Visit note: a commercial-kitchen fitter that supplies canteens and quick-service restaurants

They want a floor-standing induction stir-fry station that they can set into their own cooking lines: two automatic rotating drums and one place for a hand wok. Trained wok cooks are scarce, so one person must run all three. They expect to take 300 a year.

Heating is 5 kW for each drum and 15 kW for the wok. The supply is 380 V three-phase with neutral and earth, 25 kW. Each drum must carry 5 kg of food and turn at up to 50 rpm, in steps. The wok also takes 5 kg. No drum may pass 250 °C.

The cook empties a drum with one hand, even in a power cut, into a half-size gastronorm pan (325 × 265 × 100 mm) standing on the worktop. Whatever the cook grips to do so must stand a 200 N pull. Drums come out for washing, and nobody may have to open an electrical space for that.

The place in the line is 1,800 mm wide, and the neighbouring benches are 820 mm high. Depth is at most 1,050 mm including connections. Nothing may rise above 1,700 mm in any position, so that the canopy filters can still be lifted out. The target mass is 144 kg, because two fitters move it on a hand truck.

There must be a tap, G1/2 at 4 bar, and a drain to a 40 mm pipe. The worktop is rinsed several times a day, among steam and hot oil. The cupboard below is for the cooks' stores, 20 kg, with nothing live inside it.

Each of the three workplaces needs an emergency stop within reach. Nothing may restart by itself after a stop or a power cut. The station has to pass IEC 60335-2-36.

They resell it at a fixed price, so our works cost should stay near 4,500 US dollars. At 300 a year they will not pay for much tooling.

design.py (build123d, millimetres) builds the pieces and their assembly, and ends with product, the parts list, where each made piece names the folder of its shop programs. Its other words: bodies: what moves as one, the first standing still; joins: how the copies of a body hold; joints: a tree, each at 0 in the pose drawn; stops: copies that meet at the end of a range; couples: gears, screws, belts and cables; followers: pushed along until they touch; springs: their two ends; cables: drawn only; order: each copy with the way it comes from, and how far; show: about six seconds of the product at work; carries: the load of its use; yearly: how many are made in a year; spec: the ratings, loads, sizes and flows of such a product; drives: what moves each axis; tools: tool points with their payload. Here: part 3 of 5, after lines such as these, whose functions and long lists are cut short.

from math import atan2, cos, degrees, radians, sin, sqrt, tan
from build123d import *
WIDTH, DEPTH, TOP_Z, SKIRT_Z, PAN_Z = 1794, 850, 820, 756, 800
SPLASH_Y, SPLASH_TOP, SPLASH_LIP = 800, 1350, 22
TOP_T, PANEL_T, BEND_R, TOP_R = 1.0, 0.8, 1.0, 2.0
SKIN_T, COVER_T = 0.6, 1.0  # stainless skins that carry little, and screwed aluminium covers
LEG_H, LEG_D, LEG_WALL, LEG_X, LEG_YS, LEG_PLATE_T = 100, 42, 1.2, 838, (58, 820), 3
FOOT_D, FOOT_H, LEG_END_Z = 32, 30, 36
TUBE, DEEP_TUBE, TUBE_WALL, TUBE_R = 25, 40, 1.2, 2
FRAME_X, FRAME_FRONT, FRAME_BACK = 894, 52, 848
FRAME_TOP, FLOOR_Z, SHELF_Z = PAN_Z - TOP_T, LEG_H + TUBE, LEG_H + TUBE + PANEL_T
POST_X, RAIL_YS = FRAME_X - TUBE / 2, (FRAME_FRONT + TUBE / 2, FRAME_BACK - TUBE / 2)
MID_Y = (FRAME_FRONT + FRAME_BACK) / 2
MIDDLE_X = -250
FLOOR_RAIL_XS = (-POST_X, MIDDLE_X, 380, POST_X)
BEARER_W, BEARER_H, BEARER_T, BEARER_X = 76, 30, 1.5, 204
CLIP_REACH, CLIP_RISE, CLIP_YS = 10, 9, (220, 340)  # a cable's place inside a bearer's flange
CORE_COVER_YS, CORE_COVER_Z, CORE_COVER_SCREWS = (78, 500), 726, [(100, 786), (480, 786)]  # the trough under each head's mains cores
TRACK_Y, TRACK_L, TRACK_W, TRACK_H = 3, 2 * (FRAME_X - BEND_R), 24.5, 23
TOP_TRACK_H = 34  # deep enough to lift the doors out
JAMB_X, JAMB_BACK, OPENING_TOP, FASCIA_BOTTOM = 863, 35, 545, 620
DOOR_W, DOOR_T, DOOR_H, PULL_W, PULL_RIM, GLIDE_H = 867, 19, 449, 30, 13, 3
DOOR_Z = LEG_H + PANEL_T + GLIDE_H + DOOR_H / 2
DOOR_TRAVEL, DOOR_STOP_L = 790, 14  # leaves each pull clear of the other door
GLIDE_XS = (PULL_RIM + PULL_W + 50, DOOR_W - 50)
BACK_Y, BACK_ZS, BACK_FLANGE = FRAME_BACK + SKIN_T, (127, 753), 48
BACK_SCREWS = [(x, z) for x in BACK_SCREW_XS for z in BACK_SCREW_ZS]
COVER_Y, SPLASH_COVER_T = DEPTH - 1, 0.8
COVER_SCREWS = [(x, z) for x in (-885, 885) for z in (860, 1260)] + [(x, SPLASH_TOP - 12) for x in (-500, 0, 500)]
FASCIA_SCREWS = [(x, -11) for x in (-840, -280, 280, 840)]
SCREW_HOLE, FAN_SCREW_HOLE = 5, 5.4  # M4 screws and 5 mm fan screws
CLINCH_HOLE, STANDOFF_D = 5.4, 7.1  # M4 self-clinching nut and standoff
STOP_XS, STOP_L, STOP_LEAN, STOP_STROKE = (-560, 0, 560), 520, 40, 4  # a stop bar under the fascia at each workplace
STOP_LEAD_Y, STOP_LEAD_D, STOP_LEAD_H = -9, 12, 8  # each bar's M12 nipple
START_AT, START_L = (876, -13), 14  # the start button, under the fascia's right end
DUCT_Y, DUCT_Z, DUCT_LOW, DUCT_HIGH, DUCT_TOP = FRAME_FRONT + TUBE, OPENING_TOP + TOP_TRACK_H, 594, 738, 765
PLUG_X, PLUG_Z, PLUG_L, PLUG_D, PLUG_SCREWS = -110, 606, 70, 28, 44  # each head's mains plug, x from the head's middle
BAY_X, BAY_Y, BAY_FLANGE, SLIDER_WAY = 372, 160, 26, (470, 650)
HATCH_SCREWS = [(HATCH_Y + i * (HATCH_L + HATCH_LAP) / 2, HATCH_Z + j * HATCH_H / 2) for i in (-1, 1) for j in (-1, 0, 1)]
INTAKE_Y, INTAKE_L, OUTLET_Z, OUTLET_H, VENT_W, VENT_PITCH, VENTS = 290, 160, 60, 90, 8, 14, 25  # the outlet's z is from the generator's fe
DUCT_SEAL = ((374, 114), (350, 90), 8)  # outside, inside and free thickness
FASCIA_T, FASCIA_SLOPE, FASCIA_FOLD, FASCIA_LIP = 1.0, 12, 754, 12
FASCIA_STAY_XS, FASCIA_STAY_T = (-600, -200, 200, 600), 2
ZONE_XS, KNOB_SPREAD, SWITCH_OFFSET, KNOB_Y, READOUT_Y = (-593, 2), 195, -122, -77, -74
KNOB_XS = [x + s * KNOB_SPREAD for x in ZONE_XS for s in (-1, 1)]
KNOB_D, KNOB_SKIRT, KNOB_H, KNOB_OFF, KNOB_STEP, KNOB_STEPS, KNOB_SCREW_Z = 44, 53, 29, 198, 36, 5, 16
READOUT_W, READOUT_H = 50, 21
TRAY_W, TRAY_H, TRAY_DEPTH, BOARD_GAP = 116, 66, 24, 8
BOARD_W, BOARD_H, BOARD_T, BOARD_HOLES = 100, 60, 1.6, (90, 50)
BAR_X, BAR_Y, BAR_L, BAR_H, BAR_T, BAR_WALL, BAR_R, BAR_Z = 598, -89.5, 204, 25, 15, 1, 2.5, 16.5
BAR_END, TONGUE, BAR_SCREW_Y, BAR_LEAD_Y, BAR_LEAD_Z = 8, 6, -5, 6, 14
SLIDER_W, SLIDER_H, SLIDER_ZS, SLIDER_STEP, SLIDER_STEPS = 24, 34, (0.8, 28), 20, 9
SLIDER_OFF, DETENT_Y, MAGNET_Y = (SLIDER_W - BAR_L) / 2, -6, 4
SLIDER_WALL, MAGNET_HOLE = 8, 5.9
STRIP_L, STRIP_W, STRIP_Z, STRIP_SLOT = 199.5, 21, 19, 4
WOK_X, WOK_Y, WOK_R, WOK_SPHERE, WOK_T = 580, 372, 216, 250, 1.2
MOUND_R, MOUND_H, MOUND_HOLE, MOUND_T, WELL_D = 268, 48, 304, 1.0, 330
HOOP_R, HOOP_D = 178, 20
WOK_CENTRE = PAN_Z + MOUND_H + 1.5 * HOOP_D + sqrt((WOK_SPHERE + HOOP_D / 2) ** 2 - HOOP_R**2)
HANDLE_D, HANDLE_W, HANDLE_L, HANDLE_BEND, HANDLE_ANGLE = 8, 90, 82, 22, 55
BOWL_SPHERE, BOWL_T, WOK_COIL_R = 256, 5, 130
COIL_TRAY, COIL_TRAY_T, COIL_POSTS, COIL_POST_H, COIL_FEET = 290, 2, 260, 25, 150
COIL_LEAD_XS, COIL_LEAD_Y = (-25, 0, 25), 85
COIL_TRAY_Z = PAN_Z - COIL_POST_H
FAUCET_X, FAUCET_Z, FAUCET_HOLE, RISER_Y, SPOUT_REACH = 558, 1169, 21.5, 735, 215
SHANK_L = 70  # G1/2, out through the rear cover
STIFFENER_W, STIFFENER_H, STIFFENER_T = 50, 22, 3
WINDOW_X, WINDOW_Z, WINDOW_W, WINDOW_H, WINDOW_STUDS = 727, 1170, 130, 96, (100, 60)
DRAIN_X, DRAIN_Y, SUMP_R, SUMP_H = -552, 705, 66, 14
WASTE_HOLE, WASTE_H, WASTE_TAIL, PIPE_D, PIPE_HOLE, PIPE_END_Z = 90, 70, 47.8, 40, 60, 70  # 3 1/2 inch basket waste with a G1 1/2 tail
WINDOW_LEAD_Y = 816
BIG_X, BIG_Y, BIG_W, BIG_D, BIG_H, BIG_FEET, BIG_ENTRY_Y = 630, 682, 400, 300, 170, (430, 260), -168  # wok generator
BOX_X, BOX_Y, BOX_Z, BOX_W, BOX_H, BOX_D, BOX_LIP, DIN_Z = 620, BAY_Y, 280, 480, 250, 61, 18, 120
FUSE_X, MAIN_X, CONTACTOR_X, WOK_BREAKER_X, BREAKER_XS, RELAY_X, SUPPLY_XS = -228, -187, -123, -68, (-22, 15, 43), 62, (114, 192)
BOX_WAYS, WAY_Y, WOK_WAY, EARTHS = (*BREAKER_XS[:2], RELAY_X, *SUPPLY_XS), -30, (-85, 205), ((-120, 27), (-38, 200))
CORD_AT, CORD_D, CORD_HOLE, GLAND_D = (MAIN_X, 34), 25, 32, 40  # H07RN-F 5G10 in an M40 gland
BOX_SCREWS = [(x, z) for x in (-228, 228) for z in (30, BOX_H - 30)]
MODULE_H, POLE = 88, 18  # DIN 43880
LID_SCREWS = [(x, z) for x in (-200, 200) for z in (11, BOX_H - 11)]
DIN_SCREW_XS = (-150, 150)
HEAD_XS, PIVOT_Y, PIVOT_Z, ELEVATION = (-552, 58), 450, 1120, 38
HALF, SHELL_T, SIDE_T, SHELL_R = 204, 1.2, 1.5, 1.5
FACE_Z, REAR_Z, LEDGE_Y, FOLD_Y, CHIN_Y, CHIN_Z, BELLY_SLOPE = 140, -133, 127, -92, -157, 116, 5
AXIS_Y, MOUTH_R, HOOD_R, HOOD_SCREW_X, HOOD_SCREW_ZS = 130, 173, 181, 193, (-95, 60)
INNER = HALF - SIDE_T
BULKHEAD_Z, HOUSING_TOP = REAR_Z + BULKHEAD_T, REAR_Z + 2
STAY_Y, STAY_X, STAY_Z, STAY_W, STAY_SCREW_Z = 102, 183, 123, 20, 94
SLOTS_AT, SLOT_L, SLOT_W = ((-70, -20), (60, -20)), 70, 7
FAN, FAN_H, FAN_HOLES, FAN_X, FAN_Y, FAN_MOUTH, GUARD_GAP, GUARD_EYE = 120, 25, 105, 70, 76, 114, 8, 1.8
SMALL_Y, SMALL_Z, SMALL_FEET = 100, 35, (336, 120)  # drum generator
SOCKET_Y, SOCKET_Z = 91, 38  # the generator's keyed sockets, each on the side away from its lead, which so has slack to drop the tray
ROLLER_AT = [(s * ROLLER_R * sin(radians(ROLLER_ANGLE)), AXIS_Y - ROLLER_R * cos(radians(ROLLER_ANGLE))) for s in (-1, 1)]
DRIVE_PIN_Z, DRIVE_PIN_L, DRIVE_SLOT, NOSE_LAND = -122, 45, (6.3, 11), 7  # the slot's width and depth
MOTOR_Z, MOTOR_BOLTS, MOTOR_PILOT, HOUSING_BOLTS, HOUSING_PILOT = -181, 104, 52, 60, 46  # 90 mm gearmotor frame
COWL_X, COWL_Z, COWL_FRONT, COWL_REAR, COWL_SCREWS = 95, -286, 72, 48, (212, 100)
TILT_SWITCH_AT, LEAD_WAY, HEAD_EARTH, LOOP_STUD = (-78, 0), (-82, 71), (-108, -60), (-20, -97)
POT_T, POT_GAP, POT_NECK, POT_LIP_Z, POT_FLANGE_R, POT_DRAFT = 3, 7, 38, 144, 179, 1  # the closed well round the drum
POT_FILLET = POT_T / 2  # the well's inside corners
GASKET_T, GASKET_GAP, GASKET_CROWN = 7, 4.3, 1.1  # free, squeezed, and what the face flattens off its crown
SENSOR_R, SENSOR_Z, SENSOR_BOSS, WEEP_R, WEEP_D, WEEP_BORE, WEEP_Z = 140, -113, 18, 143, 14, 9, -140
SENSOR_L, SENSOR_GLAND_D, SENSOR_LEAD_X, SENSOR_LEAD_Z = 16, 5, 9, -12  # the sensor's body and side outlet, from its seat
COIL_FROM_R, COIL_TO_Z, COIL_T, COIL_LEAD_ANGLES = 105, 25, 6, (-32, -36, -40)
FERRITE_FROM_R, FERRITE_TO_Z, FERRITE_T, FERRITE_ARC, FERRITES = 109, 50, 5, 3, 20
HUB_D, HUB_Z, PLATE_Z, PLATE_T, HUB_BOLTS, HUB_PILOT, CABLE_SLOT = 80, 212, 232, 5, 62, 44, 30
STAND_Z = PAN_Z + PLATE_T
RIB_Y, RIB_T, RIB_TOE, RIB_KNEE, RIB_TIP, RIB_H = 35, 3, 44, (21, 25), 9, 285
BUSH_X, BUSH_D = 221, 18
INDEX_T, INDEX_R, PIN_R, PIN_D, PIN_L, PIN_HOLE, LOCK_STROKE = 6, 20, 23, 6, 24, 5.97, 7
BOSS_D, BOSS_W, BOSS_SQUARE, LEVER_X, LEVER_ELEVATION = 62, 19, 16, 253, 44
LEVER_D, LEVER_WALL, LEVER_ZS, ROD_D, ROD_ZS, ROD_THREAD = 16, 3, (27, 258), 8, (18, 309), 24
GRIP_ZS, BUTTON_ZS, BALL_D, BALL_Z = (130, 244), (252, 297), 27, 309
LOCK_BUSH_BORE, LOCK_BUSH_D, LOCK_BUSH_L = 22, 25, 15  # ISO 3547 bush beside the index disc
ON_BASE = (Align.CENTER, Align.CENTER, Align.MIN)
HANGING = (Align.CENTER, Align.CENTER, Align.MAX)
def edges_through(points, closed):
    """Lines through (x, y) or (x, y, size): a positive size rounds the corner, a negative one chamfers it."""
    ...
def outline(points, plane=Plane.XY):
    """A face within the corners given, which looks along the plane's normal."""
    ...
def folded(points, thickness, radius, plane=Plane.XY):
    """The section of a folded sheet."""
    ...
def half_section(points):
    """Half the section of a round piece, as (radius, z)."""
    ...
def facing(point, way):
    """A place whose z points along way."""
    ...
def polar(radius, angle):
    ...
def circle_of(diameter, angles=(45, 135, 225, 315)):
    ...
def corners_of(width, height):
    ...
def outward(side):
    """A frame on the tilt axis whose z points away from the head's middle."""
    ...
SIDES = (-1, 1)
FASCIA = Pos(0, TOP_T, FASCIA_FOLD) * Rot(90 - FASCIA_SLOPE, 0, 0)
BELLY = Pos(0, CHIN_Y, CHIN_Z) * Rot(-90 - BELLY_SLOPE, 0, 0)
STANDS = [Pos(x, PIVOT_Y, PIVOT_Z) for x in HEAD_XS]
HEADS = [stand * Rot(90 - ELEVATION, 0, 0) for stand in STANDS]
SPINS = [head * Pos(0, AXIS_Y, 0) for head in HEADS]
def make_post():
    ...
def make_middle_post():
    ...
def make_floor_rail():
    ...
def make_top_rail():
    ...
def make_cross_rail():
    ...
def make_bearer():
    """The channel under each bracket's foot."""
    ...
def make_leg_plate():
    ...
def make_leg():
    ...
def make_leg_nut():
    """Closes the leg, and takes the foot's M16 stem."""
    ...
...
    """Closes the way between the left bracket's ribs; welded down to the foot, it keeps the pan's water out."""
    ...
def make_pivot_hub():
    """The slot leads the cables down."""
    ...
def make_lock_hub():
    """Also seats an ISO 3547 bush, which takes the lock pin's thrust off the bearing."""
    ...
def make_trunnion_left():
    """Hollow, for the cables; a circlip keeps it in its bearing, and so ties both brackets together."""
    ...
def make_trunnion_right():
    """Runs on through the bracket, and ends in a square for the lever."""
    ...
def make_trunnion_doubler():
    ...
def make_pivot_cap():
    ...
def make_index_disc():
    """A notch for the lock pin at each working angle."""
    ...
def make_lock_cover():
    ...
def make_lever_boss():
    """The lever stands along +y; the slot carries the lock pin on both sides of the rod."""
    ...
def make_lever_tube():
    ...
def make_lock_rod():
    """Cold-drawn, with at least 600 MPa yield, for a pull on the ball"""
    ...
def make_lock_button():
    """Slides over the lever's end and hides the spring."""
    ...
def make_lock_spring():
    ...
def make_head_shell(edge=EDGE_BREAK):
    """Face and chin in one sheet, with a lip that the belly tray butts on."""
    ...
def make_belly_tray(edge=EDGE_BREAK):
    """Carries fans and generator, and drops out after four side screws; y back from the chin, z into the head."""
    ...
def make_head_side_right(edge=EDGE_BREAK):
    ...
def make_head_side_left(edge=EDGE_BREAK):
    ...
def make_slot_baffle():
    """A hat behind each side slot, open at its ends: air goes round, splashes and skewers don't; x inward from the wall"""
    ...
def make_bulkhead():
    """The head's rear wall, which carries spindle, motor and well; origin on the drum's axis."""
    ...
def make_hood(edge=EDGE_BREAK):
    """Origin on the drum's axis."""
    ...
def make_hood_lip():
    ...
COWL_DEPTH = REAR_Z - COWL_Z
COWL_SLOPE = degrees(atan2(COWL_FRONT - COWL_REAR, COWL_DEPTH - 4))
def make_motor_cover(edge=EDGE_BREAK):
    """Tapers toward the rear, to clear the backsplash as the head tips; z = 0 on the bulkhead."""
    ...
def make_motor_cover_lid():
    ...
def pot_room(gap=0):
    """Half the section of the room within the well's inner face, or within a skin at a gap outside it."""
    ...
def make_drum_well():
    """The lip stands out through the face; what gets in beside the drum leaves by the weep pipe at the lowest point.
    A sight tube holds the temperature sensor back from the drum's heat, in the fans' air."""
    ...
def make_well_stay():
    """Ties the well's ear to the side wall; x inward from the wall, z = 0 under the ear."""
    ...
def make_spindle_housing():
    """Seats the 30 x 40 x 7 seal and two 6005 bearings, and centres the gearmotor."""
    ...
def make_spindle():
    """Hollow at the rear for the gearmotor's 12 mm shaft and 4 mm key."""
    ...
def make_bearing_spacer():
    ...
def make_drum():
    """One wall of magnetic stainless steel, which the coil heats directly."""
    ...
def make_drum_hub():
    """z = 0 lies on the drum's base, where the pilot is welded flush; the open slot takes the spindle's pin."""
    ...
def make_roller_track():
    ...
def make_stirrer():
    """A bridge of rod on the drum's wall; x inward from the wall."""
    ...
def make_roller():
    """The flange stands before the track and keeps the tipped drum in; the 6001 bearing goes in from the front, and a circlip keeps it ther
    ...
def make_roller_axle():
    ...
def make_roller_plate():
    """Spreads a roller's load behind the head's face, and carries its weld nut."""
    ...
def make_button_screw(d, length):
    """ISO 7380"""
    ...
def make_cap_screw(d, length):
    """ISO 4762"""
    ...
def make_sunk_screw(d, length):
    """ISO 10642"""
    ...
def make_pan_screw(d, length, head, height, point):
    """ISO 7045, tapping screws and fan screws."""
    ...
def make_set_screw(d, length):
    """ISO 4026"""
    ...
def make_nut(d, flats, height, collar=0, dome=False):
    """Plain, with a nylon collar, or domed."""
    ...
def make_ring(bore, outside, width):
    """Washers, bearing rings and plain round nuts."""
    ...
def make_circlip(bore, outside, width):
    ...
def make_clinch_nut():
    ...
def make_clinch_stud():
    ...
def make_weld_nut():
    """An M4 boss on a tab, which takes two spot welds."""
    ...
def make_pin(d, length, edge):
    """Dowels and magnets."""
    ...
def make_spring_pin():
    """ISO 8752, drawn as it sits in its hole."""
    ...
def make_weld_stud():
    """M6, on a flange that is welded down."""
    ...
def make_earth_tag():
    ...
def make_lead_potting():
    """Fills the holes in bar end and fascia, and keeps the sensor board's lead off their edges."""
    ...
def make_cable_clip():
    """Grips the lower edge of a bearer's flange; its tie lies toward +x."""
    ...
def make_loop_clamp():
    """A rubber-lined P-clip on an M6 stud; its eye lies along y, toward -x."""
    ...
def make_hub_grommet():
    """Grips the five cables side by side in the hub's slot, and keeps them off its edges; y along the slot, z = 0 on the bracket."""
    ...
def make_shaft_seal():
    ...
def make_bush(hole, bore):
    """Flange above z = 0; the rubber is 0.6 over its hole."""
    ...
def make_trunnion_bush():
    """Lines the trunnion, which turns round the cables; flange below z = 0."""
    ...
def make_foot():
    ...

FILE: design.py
def make_glide():
    """Its split barb snaps through the door's flange."""
    catch = -SKIN_T - 0.1
    with BuildPart() as glide:
        revolve(half_section([(0, -7), (2.4, -7), (3.35, catch - 0.5), (3.35, catch), (2.9, catch), (2.9, 0), (8, 0), (8, GLIDE_H, 1.5), (0, GLIDE_H)]), Axis.Z)
        with Locations((0, 0, 1)):
            Box(2.4, 8, 8, align=HANGING, mode=Mode.SUBTRACT)
    return glide.part


def make_grip():
    length, bore = GRIP_ZS[1] - GRIP_ZS[0], LEVER_D / 2 - 0.25
    waves = [(12.5 if i % 2 else 10, 12 + 11 * i, 14) for i in range(9)]
    with BuildPart() as grip:
        revolve(half_section([(bore, 0), (12, 0, 1.5), (12, 5, 3), *waves, (14, length - 5, 2), (14, length, 1.5), (bore, length)]), Axis.Z)
    return grip.part


def make_ball_knob():
    with BuildPart() as ball:
        Sphere(BALL_D / 2)
        split(bisect_by=Plane.XY.offset(BUTTON_ZS[1] - BALL_Z))
        with Locations((0, 0, 3)):
            Cylinder(ROD_D / 2, BALL_D, align=HANGING, mode=Mode.SUBTRACT)
    return ball.part


# ---- Bought units

def make_gearmotor():
    with BuildPart() as motor:
        with BuildSketch():
            RectangleRounded(90, 90, 8)
        extrude(amount=-43)
        revolve(half_section([(0, 2.5), (MOTOR_PILOT / 2 - 0.02, 2.5, -0.5), (MOTOR_PILOT / 2 - 0.02, -43), (43, -43), (43, -100, 4), (0, -100)]), Axis.Z)
        with Locations(*circle_of(MOTOR_BOLTS)):
            Hole(3.3, 43)
        revolve(half_section([(0, -20.1), (10.05, -20.1), (10.05, -9.9), (6.05, -9.9), (6.05, 3), (0, 3)]), Axis.Z, mode=Mode.SUBTRACT)
    return motor.part


def make_gearmotor_shaft():
    with BuildPart() as shaft:
        revolve(half_section([(0, -20), (10, -20), (10, -10), (5.99, -10), (5.99, 30, -0.5), (0, 30)]), Axis.Z)
        with Locations((5.5, 0, 17)):
            Box(4, 3.98, 20)
    return shaft.part


def make_fan():
    with BuildPart() as fan:
        with BuildSketch():
            RectangleRounded(FAN, FAN, 6)
            Circle(FAN / 2 - 2, mode=Mode.SUBTRACT)
            with GridLocations(FAN_HOLES, FAN_HOLES, 2, 2):
                Circle(4.3 / 2, mode=Mode.SUBTRACT)
        extrude(amount=FAN_H)
        Cylinder(22, FAN_H - 1, align=ON_BASE)
        for turn in (0, 90):
            Box(FAN - 2, 5, 2.5, rotation=(0, 0, turn), align=ON_BASE)
        with PolarLocations(37, 7):
            with Locations((0, 0, 14)):
                Box(36, 24, 1.2, rotation=(35, 0, 0))
    return fan.part


def make_fan_guard():
    eye = FAN_HOLES / sqrt(2)
    with BuildPart() as guard:
        with BuildSketch(Plane.XZ):
            with Locations(*[(r, 2.4) for r in range(16, 57, 8)]):
                Circle(1)
        revolve(axis=Axis.Z)
        with BuildSketch():
            with PolarLocations((eye + 10.5) / 2, 4, 45):
                Rectangle(eye - 17.5, 2.4)
            with GridLocations(FAN_HOLES, FAN_HOLES, 2, 2):
                Circle(4.8)
                Circle(FAN_SCREW_HOLE / 2, mode=Mode.SUBTRACT)
        extrude(amount=GUARD_EYE)
    return guard.part


def make_drum_generator():
    """A sealed case, fins down toward the fans; its sockets are all at the rear, under a drip edge."""
    with BuildPart() as generator:
        with Locations((0, 0, 20)):
            Box(300, 170, 44, align=ON_BASE)
        with GridLocations(14.9, 0, 21, 1):
            Box(2, 170, 20, align=ON_BASE)
        with Locations(*[(s * 164, 0) for s in SIDES]):
            Box(28, 170, 2, align=ON_BASE)
        with GridLocations(*SMALL_FEET, 2, 2):
            Hole(2.5, 3)
        with Locations((0, SOCKET_Y - 3, SOCKET_Z)):
            Box(264, 6, 20)
        with Locations((0, SOCKET_Y, SOCKET_Z + 16)):
            Box(280, 12, 2)
    return generator.part


def make_wok_generator():
    """Its fans draw at the front and blow out at the rear."""
    with BuildPart() as generator:
        Box(BIG_W, BIG_D, BIG_H, align=ON_BASE)
        Box(BIG_FEET[0] + 26, BIG_D, 2, align=ON_BASE)
        with GridLocations(*BIG_FEET, 2, 2):
            Hole(SCREW_HOLE / 2, 3)
        with Locations((0, BIG_D / 2, OUTLET_Z)):  # outlet collar
            Box(*DUCT_SEAL[0], 2 * (BACK_Y - BIG_Y - 0.75 * DUCT_SEAL[2]) - BIG_D, rotation=(90, 0, 0))
        with Locations(*[(0, s * BIG_D / 2, OUTLET_Z) for s in SIDES]):  # the heat sink's air way
            with GridLocations(VENT_PITCH, 0, VENTS, 1):
                Box(VENT_W + 2, 30, OUTLET_H, mode=Mode.SUBTRACT)
        with Locations((0, BIG_ENTRY_Y + 18, BIG_H)):  # closed terminal box, entered from below so that drips run off the leads
            Box(300, 80, 44, align=ON_BASE)
    return generator.part


def make_duct_seal():
    """A foam frame from the wok generator's collar to the back panel's slots, drawn free; z = 0 on the panel."""
    with BuildPart() as seal:
        with BuildSketch():
            Rectangle(*DUCT_SEAL[0])
            Rectangle(*DUCT_SEAL[1], mode=Mode.SUBTRACT)
        extrude(amount=DUCT_SEAL[2])
    return seal.part


def make_well_gasket():
    """Hollow and soft, so that it follows the face as the rollers' load bends it. Drawn free; z = 0 behind the face."""
    inner = MOUTH_R + 0.2
    with BuildPart() as gasket:
        with BuildSketch(Plane.XZ):
            with Locations(((inner + POT_FLANGE_R) / 2, GASKET_CROWN - GASKET_T / 2)):
                Rectangle(POT_FLANGE_R - inner, GASKET_T / 2, align=(Align.CENTER, Align.MAX))
                SlotOverall(GASKET_T, POT_FLANGE_R - inner, rotation=90)  # the strip's outline without its hollow
        revolve(axis=Axis.Z)
    return gasket.part


def pot_band(gap, thickness, from_r, to_z):
    """The section of a layer on the well's corner and lower wall."""
    window = half_section([(from_r, BULKHEAD_Z), (HALF, BULKHEAD_Z), (HALF, to_z), (from_r, to_z)])
    return ((pot_room(gap + thickness) - pot_room(gap)) & window).faces()[0]


def make_drum_coil():
    """Fourteen turns of litz cable round the corner where the food lies, wrapped in glass cloth; they part round the sensor and the weep pipe."""
    with BuildPart() as coil:
        revolve(pot_band(POT_T, COIL_T, COIL_FROM_R, COIL_TO_Z), Axis.Z)
        for y, d in ((SENSOR_R, SENSOR_BOSS + 6 * POT_FILLET), (-WEEP_R, WEEP_D + 6 * POT_FILLET)):
            with Locations((0, y)):
                Cylinder(d / 2, -BULKHEAD_Z, align=HANGING, mode=Mode.SUBTRACT)
    return coil.part


def make_ferrite():
    """The bars lie close and reach past the coil's edge, to keep its field out of the hood."""
    with BuildPart() as ferrite:
        revolve(pot_band(POT_T + COIL_T, FERRITE_T, FERRITE_FROM_R, FERRITE_TO_Z), Axis.Z, FERRITE_ARC)
    return ferrite.part


def make_probe(length):
    """An M12 barrel; its hexagon bears on z = 0, its nose points up."""
    with BuildPart() as probe:
        Cylinder(6, 12, align=ON_BASE)
        with BuildSketch():
            RegularPolygon(8.5, 6, major_radius=False)
        extrude(amount=-5)
        Cylinder(6, length, align=HANGING)
    return probe.part

def make_temperature_sensor():
    """Its lead leaves at the side, along the bulkhead"""
    with BuildPart() as sensor:
        add(make_probe(SENSOR_L))
        with Locations(facing((0, 0, SENSOR_LEAD_Z), (1, 0, 0))):
            Cylinder(SENSOR_GLAND_D / 2, SENSOR_LEAD_X, align=ON_BASE)
    return sensor.part


def make_bowl():
    """About the wok's centre; its flange lies on the mound."""
    seat = PAN_Z + MOUND_H - WOK_CENTRE
    with BuildPart() as bowl:
        revolve(dish(BOWL_SPHERE + BOWL_T, BOWL_T, 160), Axis.Z)
        split(bisect_by=Plane.XY.offset(seat + BOWL_T), keep=Keep.BOTTOM)
        revolve(half_section([(141, seat), (HOOP_R - 13, seat), (HOOP_R - 13, seat + BOWL_T, 2), (141, seat + BOWL_T)]), Axis.Z)
    return bowl.part


def make_wok_coil():
    """About the wok's centre."""
    outer, floor = BOWL_SPHERE + BOWL_T + 11, COIL_TRAY_Z - WOK_CENTRE
    with BuildPart() as coil:
        revolve(dish(outer, 5, WOK_COIL_R), Axis.Z)
        with BuildSketch(Plane.XZ):
            with Locations(*[polar(outer - 5.5, angle / 2 - 90) for angle in range(14, 55, 4)]):
                Circle(4)
        revolve(axis=Axis.Z)
        with Locations(*[(x, y, floor) for x, y in corners_of(COIL_FEET, COIL_FEET)]):
            Cylinder(6, -floor - sqrt(outer**2 - COIL_FEET**2 / 2) + 3, align=ON_BASE)
            Hole(2, 14)
    return coil.part


def make_faucet():
    """Origin on the backsplash's face; the supply hose's swivel nut goes on the G1/2 shank, outside the cabinet."""
    riser = RISER_Y - SPLASH_Y
    with BuildPart() as body:
        revolve(outline([(5.5, SHANK_L), (10.5, SHANK_L), (10.5, 0), (22, 0), (22, -7, 4), (14, -9), (14, -92, 2), (10, -92), (10, -48), (5.5, -48)]), Axis.Y)
        with Locations((0, riser, 11)):
            Cylinder(12.5, 35, align=ON_BASE)
        with Locations((0, riser, 46)):
            Hole(9.05, 26)
            Hole(5, 46)
    return body.part


def make_faucet_handle():
    """A quarter-turn plug; its port faces +x when shut."""
    with BuildPart() as handle:
        revolve(outline([(0, -72), (5.5, -72), (5.5, -48.1), (9.95, -48.1), (9.95, -93), (6, -93), (6, -100), (10, -100), (10, -118, 5), (0, -118)]), Axis.Y)
        with Locations(facing((10, RISER_Y - SPLASH_Y, 0), (1, 0, 0))):
            Hole(5, 10)
        for angle in (45, 135, 225, 315):
            x, z = polar(1, angle)
            with Locations(facing((0, -108, 0), (x, 0, z))):
                add(Solid.revolve(half_section([(0, 4), (3.5, 4), (4.5, 26, 3.5), (0, 26)]), 360, Axis.Z))
    return handle.part


def make_faucet_spout():
    """Origin at its foot."""
    path = Plane.YZ * Wire(edges_through([(0, 0), (0, 118, 30), (-SPOUT_REACH, 150, 24), (-SPOUT_REACH, 90)], False))
    with BuildPart() as spout:
        with BuildSketch():
            Circle(9)
            Circle(7.5, mode=Mode.SUBTRACT)
        sweep(path=path)
        with Locations((0, -SPOUT_REACH, 74)):
            add(make_ring(15, 22, 16))
    return spout.part


def make_drain():
    """z = 0 on the sump's floor."""
    r, tail, bore = WASTE_HOLE / 2 - 1, WASTE_TAIL / 2, PIPE_D / 2 - 1
    with BuildPart() as drain:
        revolve(half_section([(r - 5, 1), (57, 1, -0.5), (57, 0), (r, 0), (r, -46, 5), (tail, -52), (tail, -WASTE_H), (bore, -WASTE_H), (bore, -51), (r - 5, -45, 5)]), Axis.Z)
    return drain.part


def make_drain_basket():
    """Lifts out by its knob; z = 0 on the waste's flange."""
    r, floor = WASTE_HOLE / 2 - 8, -30
    with BuildPart() as basket:
        revolve(folded([(r + 9, 0.6), (r - 0.6, 0.6), (r - 0.6, floor), (0, floor)], 0.6, 1, Plane.XZ), Axis.Z)
        with BuildSketch(Plane.XY.offset(floor)):
            with PolarLocations(24, 18):
                SlotOverall(20, 4)
        extrude(amount=2, both=True, mode=Mode.SUBTRACT)
        revolve(half_section([(0, floor), (2.5, floor), (2.5, 4), (7, 6), (7, 10, 2), (0, 10)]), Axis.Z)
    return basket.part


def make_waste_pipe():
    """z = 0 on the waste's tail; the union nut squeezes the washer by a fifth."""
    r, tail, end = PIPE_D / 2, WASTE_TAIL / 2, PIPE_END_Z + WASTE_H + SUMP_H - FRAME_TOP
    with BuildPart() as pipe:
        revolve(half_section([(tail, 12), (tail + 4, 12, -1), (tail + 4, -7, -2), (r, -7), (r, end), (r - 2, end), (r - 2, -1.6), (tail, -1.6)]), Axis.Z)
    return pipe.part


def make_wok_display():
    with BuildPart() as display:
        with BuildSketch():
            SlotOverall(WINDOW_W, WINDOW_H)
        extrude(amount=7)
        fillet(display.edges().group_by(Axis.Z)[-1], 4)
        with BuildSketch(Plane.XY.offset(4)):
            SlotOverall(WINDOW_W - 19, WINDOW_H - 22)
        extrude(amount=3, mode=Mode.SUBTRACT)
        Box(82, 48, 20, align=HANGING)
        with GridLocations(*WINDOW_STUDS, 2, 2):
            Cylinder(2, 10, align=HANGING)
    return display.part


def make_display_glass():
    with BuildPart() as glass:
        with BuildSketch(Plane.XY.offset(4)):
            SlotOverall(WINDOW_W - 19, WINDOW_H - 22)
        extrude(amount=2)
    return glass.part


def make_readout():
    with BuildPart() as readout:
        with Locations((0, 0, 0.5)):
            Box(READOUT_W, READOUT_H, 12.5, align=HANGING)
        with Locations((0, 0, -FASCIA_T)):
            Box(READOUT_W + 12, READOUT_H + 12, 2, align=HANGING)
    return readout.part


def make_rotary_switch():
    with BuildPart() as switch:
        revolve(half_section([(0, -21), (13, -21, -1), (13, -FASCIA_T), (5, -FASCIA_T), (5, 6), (3.05, 6), (3.05, -10.1), (0, -10.1)]), Axis.Z)
    return switch.part


def make_rotary_shaft():
    with BuildPart() as shaft:
        revolve(half_section([(0, -10), (3, -10), (3, 23, -0.4), (0, 23)]), Axis.Z)
        with Locations((-3, 0, 9)):
            Box(2, 6, 15, align=ON_BASE, mode=Mode.SUBTRACT)
    return shaft.part


def make_toggle_switch():
    with BuildPart() as switch:
        with Locations((0, 0, -FASCIA_T)):
            Box(16, 28, 22, align=HANGING)
        revolve(half_section([(0, -FASCIA_T), (6, -FASCIA_T), (6, 6), (4, 6), (3.55, 4), (3.55, -0.6), (0, -0.6)]), Axis.Z)
    return switch.part


def make_toggle_lever():
    with BuildPart() as lever:
        Sphere(3.5)
        revolve(half_section([(0, 0), (1.6, 0), (2.6, 15, 2.1), (0, 15)]), Axis.Z)
    return lever.part


STOP_FACE = Pos(0, TOP_T, FASCIA_BOTTOM) * Rot(180 - STOP_LEAN, 0, 0)


def make_stop_switch():
    """Fills the corner under the fascia's nose; its threaded nipple holds it, and takes its leads up into the duct."""
    corner = [(TOP_T, FASCIA_BOTTOM), (TOP_T - 11 / sin(radians(STOP_LEAN)), FASCIA_BOTTOM), (TOP_T, FASCIA_BOTTOM - 11 / cos(radians(STOP_LEAN)))]
    with BuildPart() as switch:
        extrude(outline(corner, Plane.YZ), STOP_L / 2, both=True)
        with Locations(STOP_FACE * Pos(0, 1, 4.4)):
            Box(STOP_L - 19.9, 4.1, 7, align=ON_BASE, mode=Mode.SUBTRACT)
        with Locations((0, STOP_LEAD_Y, FASCIA_BOTTOM)):
            Cylinder(STOP_LEAD_D / 2, STOP_LEAD_H, align=ON_BASE)
    return switch.part


def make_stop_button():
    """z out of the bar's face."""
    with BuildPart() as button:
        extrude(outline([(-8.5, 15), (12.5, 15), (12.5, 18, 2), (-8.5, 18, 2)], Plane.YZ), STOP_L / 2, both=True)
        with Locations((0, 1, 8.5)):
            Box(STOP_L - 20, 4, 6.5, align=ON_BASE)
    return button.part


def make_start_button():
    """Its face lies below z = 0."""
    with BuildPart() as button:
        revolve(half_section([(0, -2), (9, -2, -1), (9, 0), (6, 0), (6, START_L), (0, START_L)]), Axis.Z)
    return button.part


def make_head_plug():
    """Plug and socket, mated; z = 0 on the duct's wall, the socket's ear toward +y."""
    with BuildPart() as plug:
        with BuildSketch(Plane.YZ):
            with Locations((0, PLUG_D / 2)):
                RectangleRounded(PLUG_D, PLUG_D, 4)
        extrude(amount=PLUG_L / 2, both=True)
        with Locations((0, PLUG_D / 2 + 3)):
            Box(PLUG_SCREWS + 12, 18, 2, align=ON_BASE)
        with Locations(*[(s * PLUG_SCREWS / 2, PLUG_D / 2 + 6) for s in SIDES]):
            Hole(SCREW_HOLE / 2)
    return plug.part


def make_plunger():
    with BuildPart() as plunger:
        revolve(half_section([(0, 0), (2, 0), (2, SLIDER_WALL), (1.27, SLIDER_WALL), (1.27, 5), (0, 5)]), Axis.Z)
        Box(0.6, 4, 1, align=ON_BASE, mode=Mode.SUBTRACT)
    return plunger.part


def make_plunger_ball():
    with BuildPart() as ball:
        Sphere(1.25)
    return ball.part


def make_din_rail():
    """TS35 x 7.5, standing out toward -y."""
    with BuildPart() as rail:
        extrude(folded([(-6.5, -17.5), (-6.5, -13.5), (0, -13.5), (0, 13.5), (-6.5, 13.5), (-6.5, 17.5)], 1, 0.8, Plane.YZ), BOX_W / 2 - 8, both=True)
        with Locations(*[facing((x, 0, 0), (0, 1, 0)) for x in DIN_SCREW_XS]):
            Hole(2.6, 2)
    return rail.part


def make_module(width, levers):
    """DIN 43880 switchgear; origin on the rail's back."""
    hook = [(-50, 22), (-50, MODULE_H / 2), (-3, MODULE_H / 2), (-3, 17.9), (-6, 16.9), (-6.5, 16.9), (-6.5, 17.5), (-7.5, 17.5)]
    side = [*[(y, -z) for y, z in hook], *hook[::-1]]
    nose = [(-68, 22, 1), (-68, -22, 1)] if levers is not None else [(-57, 22), (-57, -22)]
    with BuildPart() as module:
        extrude(outline([*side, *nose], Plane.YZ), width / 2 - 0.2, both=True)
        if levers:
            with Locations((0, -70, 4)):
                Box(width - 8, 8, 6)
    return module.part


# ---- Places

UP, DOWN, FRONT, REAR, LEFT, RIGHT = (0, 0, 1), (0, 0, -1), (0, -1, 0), (0, 1, 0), (-1, 0, 0), (1, 0, 0)
FLIP, HALF_TURN, UPRIGHT, CROSSWISE = Rot(180, 0, 0), Rot(0, 0, 180), Rot(0, 90, 0), Rot(0, 0, 90)
MIRRORED = {-1: HALF_TURN, 1: Location()}
LEGS = [Pos(s * LEG_X, y) for s in SIDES for y in LEG_YS]
FEET = [Pos(x, PIVOT_Y) * MIRRORED[s] for x in HEAD_XS for s in SIDES]
DOOR_YS = [TRACK_Y + (TRACK_W - DOOR_T) / 2 + i * TRACK_W for i in (0, 1)]
DOORS = [Pos(-JAMB_X, DOOR_YS[0], DOOR_Z), Pos(JAMB_X, DOOR_YS[1], DOOR_Z) * Rot(0, 180, 0)]
DOOR_STOPS = [Pos(s * (DOOR_W + DOOR_TRAVEL - JAMB_X), TRACK_Y + (i + 0.5) * TRACK_W, OPENING_TOP + 0.5) * MIRRORED[s] for i, s in enumerate((1, -1))]
KNOBS = [FASCIA * Pos(x, KNOB_Y) for x in KNOB_XS]
KNOB_SET = Rot(0, 0, KNOB_OFF)
TOGGLES = [FASCIA * Pos(x + SWITCH_OFFSET, KNOB_Y) for x in ZONE_XS]
TRAYS = [FASCIA * Pos(x, READOUT_Y, -FASCIA_T) * Rot(0, 180, 0) for x in ZONE_XS]
BOARDS = [tray * Pos(0, 0, TRAY_DEPTH - FASCIA_T + BOARD_GAP) for tray in TRAYS]
BAR = FASCIA * Pos(BAR_X, BAR_Y)
SLIDER = BAR * Pos(SLIDER_OFF, 0)
DETENT = SLIDER * Pos(0, DETENT_Y, BAR_Z - BAR_T / 2 - sqrt(1.25**2 - 1))
WELL, WOK = Pos(WOK_X, WOK_Y), Pos(WOK_X, WOK_Y, WOK_CENTRE)
HANDLE = Rot(0, -HANDLE_ANGLE, 0) * Pos(-22, 0, -sqrt((WOK_SPHERE + HANDLE_D / 2) ** 2 - HANDLE_W**2 / 4))
UNDER_TRAY = WELL * Pos(0, 0, COIL_TRAY_Z - COIL_TRAY_T) * FLIP
FAUCET, WINDOW = Pos(FAUCET_X, SPLASH_Y, FAUCET_Z), Pos(WINDOW_X, SPLASH_Y, WINDOW_Z) * Rot(90, 0, 0)
SPOUT = Pos(FAUCET_X, RISER_Y, FAUCET_Z + 20)
STOPS, START = [Pos(x, 0) for x in STOP_XS], Pos(*START_AT, FASCIA_BOTTOM)
WASTE = Pos(DRAIN_X, DRAIN_Y, FRAME_TOP - SUMP_H)
BOX, BIG = Pos(BOX_X, BOX_Y, BOX_Z), Pos(BIG_X, BIG_Y, SHELF_Z)
RAIL = BOX * Pos(0, -PANEL_T, DIN_Z)
GLAND, CORD_BUSH = (facing((BOX_X + CORD_AT[0], y, BOX_Z + CORD_AT[1]), REAR) for y in (BOX_Y, BACK_Y + COVER_T))
HEAD_PLUGS = [Pos(x + PLUG_X, DUCT_Y, PLUG_Z) * Rot(90, 0, 0) for x in HEAD_XS]
AXLES = [stand * outward(s) for stand in STANDS for s in SIDES]
TRUNNIONS = [head * outward(s) for head in HEADS for s in SIDES]
LEVER_TURN = Rot(0, 0, 90 - LEVER_ELEVATION)
RIBS = [foot * Pos(PLATE_Z, j * RIB_Y, STAND_Z) * Rot(90, 180, 0) for foot in FEET for j in SIDES]
RIB_LEAN = degrees(atan2(RIB_KNEE[0] - RIB_TIP, RIB_H - RIB_KNEE[1]))
BELLIES = [head * BELLY for head in HEADS]
FANS = [belly * Pos(s * FAN_X, FAN_Y) for belly in BELLIES for s in SIDES]
SMALLS = [belly * Pos(0, SMALL_Y, SMALL_Z) for belly in BELLIES]
BAFFLES = [head * Pos(0, y, z) * MIRRORED[-s] * Pos(-INNER, 0) for head in HEADS for s in SIDES for y, z in SLOTS_AT]
STAYS = [head * Pos(0, STAY_Y, STAY_Z) * MIRRORED[-s] * Pos(-INNER, 0) for head in HEADS for s in SIDES]
ROLLERS = [head * Pos(x, y) for head in HEADS for x, y in ROLLER_AT]
COWL_LIDS = [spin * MIRRORED[s] * Pos(0, (COWL_FRONT + COWL_REAR) / 2, REAR_Z - COWL_DEPTH / 2) * Rot(-90 - COWL_SLOPE, 0, 0) for spin in SPINS for s in SIDES]
BUSHES = [  # with the piece that each is pushed into
    *[(Pos(x - BUSH_X, PIVOT_Y, FRAME_TOP - BEARER_T) * FLIP, f"Bearer-{n}") for x, n in zip(HEAD_XS, (1, 3))], (Pos(WINDOW_X, WINDOW_LEAD_Y, TOP_Z), "Worktop-1"),
    *[(facing((x, DUCT_Y, z), FRONT), "Duct wall-1") for x, z in DUCT_WAYS], (facing((SLIDER_WAY[0], BAY_Y, SLIDER_WAY[1]), FRONT), "Bay wall-1"),
    *[(WELL * Pos(x, COIL_LEAD_Y, COIL_TRAY_Z), "Coil tray-1") for x in COIL_LEAD_XS],
    *[(BOX * Pos(x, WAY_Y, BOX_H), "Switch box-1") for x in BOX_WAYS], (BOX * facing((WOK_WAY[0], 0, WOK_WAY[1]), REAR), "Switch box-1")]
EARTH_SEATS = [BOX * Pos(x, -PANEL_T - 5.2, z) * Rot(90, 0, 0) for x, z in EARTHS]
HEAD_STUDS, LOOP_STUDS = ([head * Pos(-INNER, *spot) * UPRIGHT for head in HEADS] for spot in (HEAD_EARTH, LOOP_STUD))
CLIPS = [Pos(x - CLIP_REACH, y, FRAME_TOP - BEARER_H) for x in LANE_XS for y in CLIP_YS]
CORE_COVERS = [Pos(x - BEARER_X, 0, 0) for x in HEAD_XS]


if __name__ == "__main__":
    post, cross_rail, floor_rail, top_rail, bearer = make_post(), make_cross_rail(), make_floor_rail(), make_top_rail(), make_bearer()
    leg_plate, leg, leg_nut, foot, track = make_leg_plate(), make_leg(), make_leg_nut(), make_foot(), make_door_track()
    door, pull, glide, fascia_end, tray, board = make_door(), make_door_pull(), make_glide(), make_fascia_end(), make_board_tray(), make_control_board()
    knob, rotary, rotary_shaft, toggle, toggle_lever, readout = make_knob(), make_rotary_switch(), make_rotary_shaft(), make_toggle_switch(), make_toggle_lever(), make_readout()
    bar_end, seat_hoop, handle, fan, guard, bush = make_bar_end(), make_seat_hoop(), make_wok_handle(), make_fan(), make_fan_guard(), make_bush(BUSH_D, 15)
    bracket_left, bracket_right, foot_left, foot_right = make_bracket_left(), make_bracket_right(), make_bracket_foot_left(), make_bracket_foot_right()
    rib, cable_cover, hub, cap, doubler = make_bracket_rib(), make_cable_cover(), make_pivot_hub(), make_pivot_cap(), make_trunnion_doubler()
    lock_hub, lock_bush = make_lock_hub(), make_ring(LOCK_BUSH_BORE, LOCK_BUSH_D + 0.04, LOCK_BUSH_L)
    trunnion_left, trunnion_right, trunnion_bush, index_disc, lock_cover = make_trunnion_left(), make_trunnion_right(), make_trunnion_bush(), make_index_disc(), make_lock_cover()
    boss, lever, rod, button, spring, grip, ball = make_lever_boss(), make_lever_tube(), make_lock_rod(), make_lock_button(), make_lock_spring(), make_grip(), make_ball_knob()
    shell, side_left, side_right, belly_tray, bulkhead = make_head_shell(), make_head_side_left(), make_head_side_right(), make_belly_tray(), make_bulkhead()
    hood, hood_lip, cowl, cowl_lid, generator, baffle = make_hood(), make_hood_lip(), make_motor_cover(), make_motor_cover_lid(), make_drum_generator(), make_slot_baffle()
    drum_well, gasket, stay, coil, ferrite, sensor, tilt_switch = make_drum_well(), make_well_gasket(), make_well_stay(), make_drum_coil(), make_ferrite(), make_temperature_sensor(), make_probe(34)
    door_stop, stop_switch, stop_button, head_plug, hub_grommet, loop_clamp = make_door_stop(), make_stop_switch(), make_stop_button(), make_head_plug(), make_hub_grommet(), make_loop_clamp()
    housing, spindle, spacer, seal, motor, motor_shaft = make_spindle_housing(), make_spindle(), make_bearing_spacer(), make_shaft_seal(), make_gearmotor(), make_gearmotor_shaft()
    drum, drum_hub, roller_track, stirrer, roller, axle = make_drum(), make_drum_hub(), make_roller_track(), make_stirrer(), make_roller(), make_roller_axle()
    fan_screw, m3_6, set_screw = make_pan_screw(5, 12, 7.5, 2.2, (0.7, 1.5)), make_pan_screw(3, 6, 5.6, 2.4, (0.35, 0.36)), make_set_screw(4, 16)
    guard_screw, guard_post, tapping_screw = make_pan_screw(5, 20, 7.5, 2.2, (0.7, 1.5)), make_ring(5.3, 8, GUARD_GAP), make_pan_screw(4.2, 13, 8, 3.5, (1.7, 3.4))
    m4_8, m4_10, m4_35, m5_12, m5_14, m8_40 = (make_button_screw(*size) for size in ((4, 8), (4, 10), (4, 35), (5, 12), (5, 14), (8, 40)))
    m5_10, m6_55, sunk_m5, foot_stud, drive_pin = make_button_screw(5, 10), make_cap_screw(6, 55), make_sunk_screw(5, 12), make_clinch_stud(), make_pin(PIN_D, DRIVE_PIN_L, 0.6)
    nut_m4, dome_nut, nut_m8 = make_nut(4, 7, 3.2), make_nut(6, 10, 4.8, 7.2, True), make_nut(8, 14, 6.5)
    nut_m10, nut_m12, ring_nut, tall_post = make_nut(10, 16, 5), make_nut(12, 17, 4), make_ring(12, 20, 3), make_ring(4, STANDOFF_D, SMALL_Z)
    clinch, post_m3, post_m4, end_washer, pin = make_clinch_nut(), make_ring(3, 4.2, BOARD_GAP), make_ring(4, STANDOFF_D, COIL_POST_H), make_ring(5.3, 20, 1.5), make_pin(PIN_D, PIN_L, 0.6)
    pivot_in, pivot_out, spin_in, spin_out, roll_in, roll_out = (make_ring(*size) for size in ((25, 28.8, 7), (29.4, 37, 7), (25, 32, 12), (32.6, 47, 12), (12, 17.1, 8), (17.7, 28, 8)))
    m6_16, nut_m6, weld_nut, roller_clip = make_button_screw(6, 16), make_nut(6, 10, 5.2), make_weld_nut(), make_circlip(24, 29.4, 1.2)
    top_track, fascia_stay, roller_plate, cable_clip, weld_stud, earth_tag = make_top_track(), make_fascia_stay(), make_roller_plate(), make_cable_clip(), make_weld_stud(), make_earth_tag()
    core_cover, shaft_clip, bore_clip, spring_pin, breaker, supply = make_core_cover(), make_circlip(23.9, 30.5, 1.2), make_circlip(41.5, 49.5, 1.75), make_spring_pin(), make_module(2 * POLE, True), make_module(70, None)

    assembly = Compound(children=[
        *[Pos(s * POST_X, y, (LEG_H + FRAME_TOP) / 2) * UPRIGHT * post for s in SIDES for y in RAIL_YS],  # Post
        Pos(MIDDLE_X, RAIL_YS[1], (SHELF_Z + FRAME_TOP - DEEP_TUBE) / 2) * UPRIGHT * make_middle_post(),  # Middle post-1
        *[Pos(0, y, LEG_H + TUBE / 2) * floor_rail for y in RAIL_YS],  # Floor rail
        *[Pos(0, y, FRAME_TOP - DEEP_TUBE / 2) * top_rail for y in RAIL_YS],  # Top rail
        *[Pos(x, MID_Y, LEG_H + TUBE / 2) * CROSSWISE * cross_rail for x in FLOOR_RAIL_XS],  # Cross rail
        *[Pos(s * POST_X, MID_Y, FRAME_TOP - TUBE / 2) * CROSSWISE * cross_rail for s in SIDES],  # Cross rail
        *[place * Pos(BEARER_X, 0, FRAME_TOP) * bearer for place in FEET],  # Bearer
        *[place * Pos(0, 0, LEG_H - LEG_PLATE_T) * leg_plate for place in LEGS],  # Leg plate
        *[place * Pos(0, 0, LEG_END_Z + 3) * leg for place in LEGS],  # Leg
        *[place * Pos(0, 0, LEG_END_Z) * leg_nut for place in LEGS],  # Leg nut
        *[place * foot for place in LEGS],  # Foot
        Pos(0, 0, FLOOR_Z) * make_floor(),  # Floor-1
        *[Pos(0, TRACK_Y + (i + 0.5) * TRACK_W, LEG_H) * track for i in (0, 1)],  # Door track
        *[Pos(0, TRACK_Y + (i + 0.5) * TRACK_W, OPENING_TOP + TOP_TRACK_H) * FLIP * top_track for i in (0, 1)],  # Top track
        *[place * door_stop for place in DOOR_STOPS],  # Door stop
        Location() * make_header(),  # Header-1
        *[place * door for place in DOORS],  # Door
        *[place * pull for place in DOORS],  # Door pull
        *[place * facing((x, DOOR_T / 2, j * DOOR_H / 2), (0, 0, j)) * glide for place, j in zip(DOORS, SIDES) for x in GLIDE_XS],  # Door glide
        Location() * make_side_panel_left(),  # Side panel left-1
        Location() * make_side_panel_right(),  # Side panel right-1
        Location() * make_back_panel(),  # Back panel-1
        *[facing((x, BACK_Y + COVER_T, z), REAR) * m4_8 for x, z in BACK_SCREWS],  # Back screw
        *[Pos(x, BACK_Y - SKIN_T, z) * Rot(90, 0, 90) * weld_nut for x, z in BACK_SCREWS],  # Back weld nut

        Location() * make_bay_wall(),  # Bay wall-1
        Location() * make_bay_hatch(),  # Bay hatch-1
        *[facing((BAY_X - COVER_T, y, z), LEFT) * m4_8 for y, z in HATCH_SCREWS],  # Hatch screw
        *[Pos(BAY_X + SKIN_T, y, z) * UPRIGHT * weld_nut for y, z in HATCH_SCREWS],  # Hatch weld nut
        Location() * make_duct_wall(),  # Duct wall-1
        Location() * make_lead_hood(),  # Lead hood-1
        *[place * head_plug for place in HEAD_PLUGS],  # Head plug
        *[facing((x, DUCT_Y - 2, z), FRONT) * m4_8 for x, z in PLUG_HOLES],  # Plug screw
        *[Pos(x, DUCT_Y + SKIN_T, z) * Rot(-90, 0, 0) * weld_nut for x, z in PLUG_HOLES],  # Plug weld nut
        Location() * make_worktop(),  # Worktop-1
        Location() * make_border_left(),  # Border left-1
        Location() * make_border_right(),  # Border right-1
        Location() * make_backsplash(),  # Backsplash-1
        Location() * make_splash_cap(),  # Splash cap-1
        Location() * make_splash_cover(),  # Splash cover-1
        *[facing((x, COVER_Y + SPLASH_COVER_T, z), REAR) * m4_8 for x, z in COVER_SCREWS],  # Splash screw
        *[Pos(x, COVER_Y - PANEL_T, z) * Rot(90, 0, 90) * weld_nut for x, z in COVER_SCREWS[:4]],  # Splash weld nut
        *[Pos(x, COVER_Y - SKIN_T, z) * Rot(90, 0, 0) * weld_nut for x, z in COVER_SCREWS[4:]],  # Splash weld nut
        *[place * bush for place, _ in BUSHES],  # Cable bush
        *[place * cable_clip for place in CLIPS],  # Cable clip
        *[place * core_cover for place in CORE_COVERS],  # Core cover
        *[place * facing((s * (BEARER_W / 2 + SKIN_T), y, z), (s, 0, 0)) * m4_8 for place in CORE_COVERS for s in SIDES for y, z in CORE_COVER_SCREWS],  # Core screw
        *[place * Pos(s * (BEARER_W / 2 - BEARER_T), y, z) * outward(-s) * weld_nut for place in CORE_COVERS for s in SIDES for y, z in CORE_COVER_SCREWS],  # Core weld nut

        Location() * make_fascia(),  # Fascia-1
        *[Pos(x, 0, 0) * fascia_end for x in (-FRAME_X, FRAME_X - FASCIA_T)],  # Fascia end
        *[Pos(x, 0, 0) * fascia_stay for x in FASCIA_STAY_XS],  # Fascia stay
        *[facing((x, y, FASCIA_BOTTOM), DOWN) * m4_8 for x, y in FASCIA_SCREWS],  # Fascia screw
        *[Pos(x, y, FASCIA_BOTTOM + FASCIA_T + SKIN_T) * weld_nut for x, y in FASCIA_SCREWS],  # Fascia weld nut
        *[place * tray for place in TRAYS],  # Board tray
        *[place * Pos(x, y, -BOARD_GAP) * post_m3 for place in BOARDS for x, y in corners_of(*BOARD_HOLES)],  # Board standoff
        *[place * board for place in BOARDS],  # Control board
        *[place * Pos(x, y, BOARD_T) * m3_6 for place in BOARDS for x, y in corners_of(*BOARD_HOLES)],  # Board screw
        *[FASCIA * Pos(x, READOUT_Y) * readout for x in ZONE_XS],  # Level readout
        *[place * rotary for place in KNOBS],  # Rotary switch
        *[place * KNOB_SET * rotary_shaft for place in KNOBS],  # Rotary switch shaft
        *[place * nut_m10 for place in KNOBS],  # Switch nut
        *[place * KNOB_SET * Pos(0, 0, 0.5) * knob for place in KNOBS],  # Knob
        *[place * KNOB_SET * facing((-18, 0, KNOB_SCREW_Z + 0.5), LEFT) * set_screw for place in KNOBS],  # Knob set screw
        *[place * toggle for place in TOGGLES],  # Run switch
        *[place * Pos(0, 0, 3) * Rot(-15, 0, 0) * toggle_lever for place in TOGGLES],  # Run switch lever
        *[place * ring_nut for place in TOGGLES],  # Run switch nut
        BAR * Pos(0, 0, BAR_Z) * make_slider_bar(),  # Slider bar-1
        *[FASCIA * place * bar_end for place in BAR_ENDS],  # Bar end
        FASCIA * BAR_ENDS[0] * Pos(0, BAR_LEAD_Y, 0) * make_lead_potting(),  # Lead potting-1
        *[FASCIA * place * Pos(-BAR_END / 2, BAR_SCREW_Y, -FASCIA_T) * FLIP * m4_8 for place in BAR_ENDS],  # Bar screw
        BAR * Pos(0, 0, STRIP_Z + BOARD_T / 2 + 0.1) * FLIP * make_sensor_board(),  # Sensor board-1
        SLIDER * make_slider(),  # Slider-1
        SLIDER * Pos(0, MAGNET_Y, SLIDER_ZS[0]) * make_pin(6, SLIDER_WALL, 0.2),  # Slider magnet-1
        SLIDER * Pos(0, DETENT_Y, SLIDER_ZS[0]) * make_plunger(),  # Detent plunger-1
        DETENT * make_plunger_ball(),  # Detent ball-1
        *[place * stop_switch for place in STOPS],  # Emergency stop switch
        *[place * Pos(0, STOP_LEAD_Y, FASCIA_BOTTOM + FASCIA_T) * nut_m12 for place in STOPS],  # Stop bar nut
        *[place * STOP_FACE * stop_button for place in STOPS],  # Emergency stop button
        START * make_start_button(),  # Start button-1
        START * Pos(0, 0, FASCIA_T) * nut_m12,  # Start button nut-1

        WELL * Pos(0, 0, PAN_Z) * make_mound(),  # Mound-1
        *[WELL * Pos(0, 0, PAN_Z + MOUND_H + (i + 0.5) * HOOP_D) * seat_hoop for i in (0, 1)],  # Seat hoop
        WOK * make_bowl(),  # Ceramic bowl-1
        WOK * make_wok(),  # Wok-1
        *[WOK * MIRRORED[s] * HANDLE * handle for s in SIDES],  # Wok handle
        *[WELL * Pos(x, y, PAN_Z) * FLIP * post_m4 for x, y in corners_of(COIL_POSTS, COIL_POSTS)],  # Tray standoff
        WELL * Pos(0, 0, COIL_TRAY_Z) * make_coil_tray(),  # Coil tray-1
        *[UNDER_TRAY * Pos(x, y) * m4_10 for x, y in corners_of(COIL_POSTS, COIL_POSTS)],  # Tray screw
        WOK * make_wok_coil(),  # Wok coil-1
        *[UNDER_TRAY * Pos(x, y) * m4_10 for x, y in corners_of(COIL_FEET, COIL_FEET)],  # Coil screw
        UNDER_TRAY * Pos(0, 0, FAN_H) * FLIP * fan,  # Wok fan-1
        *[WELL * Pos(x, y, COIL_TRAY_Z) * fan_screw for x, y in corners_of(FAN_HOLES, FAN_HOLES)],  # Wok fan screw
        UNDER_TRAY * Pos(0, 0, FAN_H) * guard,  # Wok fan guard-1
        *[UNDER_TRAY * Pos(x, y, FAN_H + GUARD_EYE) * fan_screw for x, y in corners_of(FAN_HOLES, FAN_HOLES)],  # Wok fan screw
        BIG * make_wok_generator(),  # Wok generator-1
        *[BIG * Pos(x, y, 2) * m4_8 for x, y in corners_of(*BIG_FEET)],  # Wok generator screw
        *[BIG * Pos(x, y, -PANEL_T) * FLIP * weld_nut for x, y in corners_of(*BIG_FEET)],  # Floor weld nut
        Pos(BIG_X, BACK_Y, SHELF_Z + OUTLET_Z) * Rot(90, 0, 0) * make_duct_seal(),  # Duct seal-1
        WINDOW * make_wok_display(),  # Wok display-1
        WINDOW * make_display_glass(),  # Wok display window-1
        *[WINDOW * Pos(x, y, -PANEL_T) * FLIP * nut_m4 for x, y in corners_of(*WINDOW_STUDS)],  # Display nut
        FAUCET * Pos(0, PANEL_T, 0) * make_faucet_stiffener(),  # Faucet stiffener-1
        FAUCET * make_faucet(),  # Faucet-1
        FAUCET * make_faucet_handle(),  # Faucet handle-1
        SPOUT * make_faucet_spout(),  # Faucet spout-1
        FAUCET * facing((0, PANEL_T + STIFFENER_T, 0), REAR) * make_nut(21, 27, 6),  # Back nut-1
        WASTE * make_drain_sump(),  # Drain sump-1
        WASTE * make_drain(),  # Drain-1
        WASTE * Pos(0, 0, 1) * make_drain_basket(),  # Drain basket-1
        WASTE * Pos(0, 0, -PANEL_T) * FLIP * make_nut(WASTE_HOLE - 2, 104, 8),  # Drain nut-1
        WASTE * Pos(0, 0, -WASTE_H - 1.6) * make_ring(PIPE_D - 2, WASTE_TAIL - 2, 2),  # Waste washer-1
        WASTE * Pos(0, 0, -WASTE_H) * make_waste_pipe(),  # Waste pipe-1
        Pos(DRAIN_X, DRAIN_Y, FLOOR_Z) * FLIP * make_bush(PIPE_HOLE, PIPE_D - 1),  # Pipe bush-1

        BOX * make_switch_box(),  # Switch box-1
        *[BOX * facing((x, -PANEL_T, z), FRONT) * m4_8 for x, z in BOX_SCREWS],  # Box screw
        *[BOX * Pos(x, SKIN_T, z) * Rot(-90, 0, 90) * weld_nut for x, z in BOX_SCREWS],  # Box weld nut
        BOX * make_switch_box_lid(),  # Switch box lid-1
        *[BOX * facing((x, -BOX_D - PANEL_T, z), FRONT) * m4_8 for x, z in LID_SCREWS],  # Lid screw
        *[BOX * Pos(x, PANEL_T - BOX_D, z) * Rot(-90, 0, 0) * weld_nut for x, z in LID_SCREWS],  # Lid weld nut
        RAIL * make_din_rail(),  # DIN rail-1
        *[RAIL * facing((x, -1, 0), FRONT) * m4_8 for x in DIN_SCREW_XS],  # Rail screw
        *[BOX * Pos(x, 0, DIN_Z) * Rot(-90, 0, 0) * weld_nut for x in DIN_SCREW_XS],  # Rail weld nut
        RAIL * Pos(FUSE_X, 0) * make_module(8, None),  # Contactor fuse-1
        RAIL * Pos(MAIN_X, 0) * make_module(72, True),  # Main breaker-1
        RAIL * Pos(CONTACTOR_X, 0) * make_module(54, False),  # Contactor-1
        RAIL * Pos(WOK_BREAKER_X, 0) * make_module(54, True),  # Wok breaker-1
        *[RAIL * Pos(x, 0) * breaker for x in BREAKER_XS[:2]],  # Drum breaker
        RAIL * Pos(BREAKER_XS[2], 0) * make_module(POLE, True),  # Control breaker-1
        RAIL * Pos(RELAY_X, 0) * make_module(POLE, False),  # Safety relay-1
        *[RAIL * Pos(x, 0) * supply for x in SUPPLY_XS],  # Power supply
        *[BOX * facing((x, 0, z), REAR) * m6_16 for x, z in EARTHS],  # Earth stud
        *[BOX * facing((x, -PANEL_T, z), FRONT) * nut_m6 for x, z in EARTHS],  # Earth nut
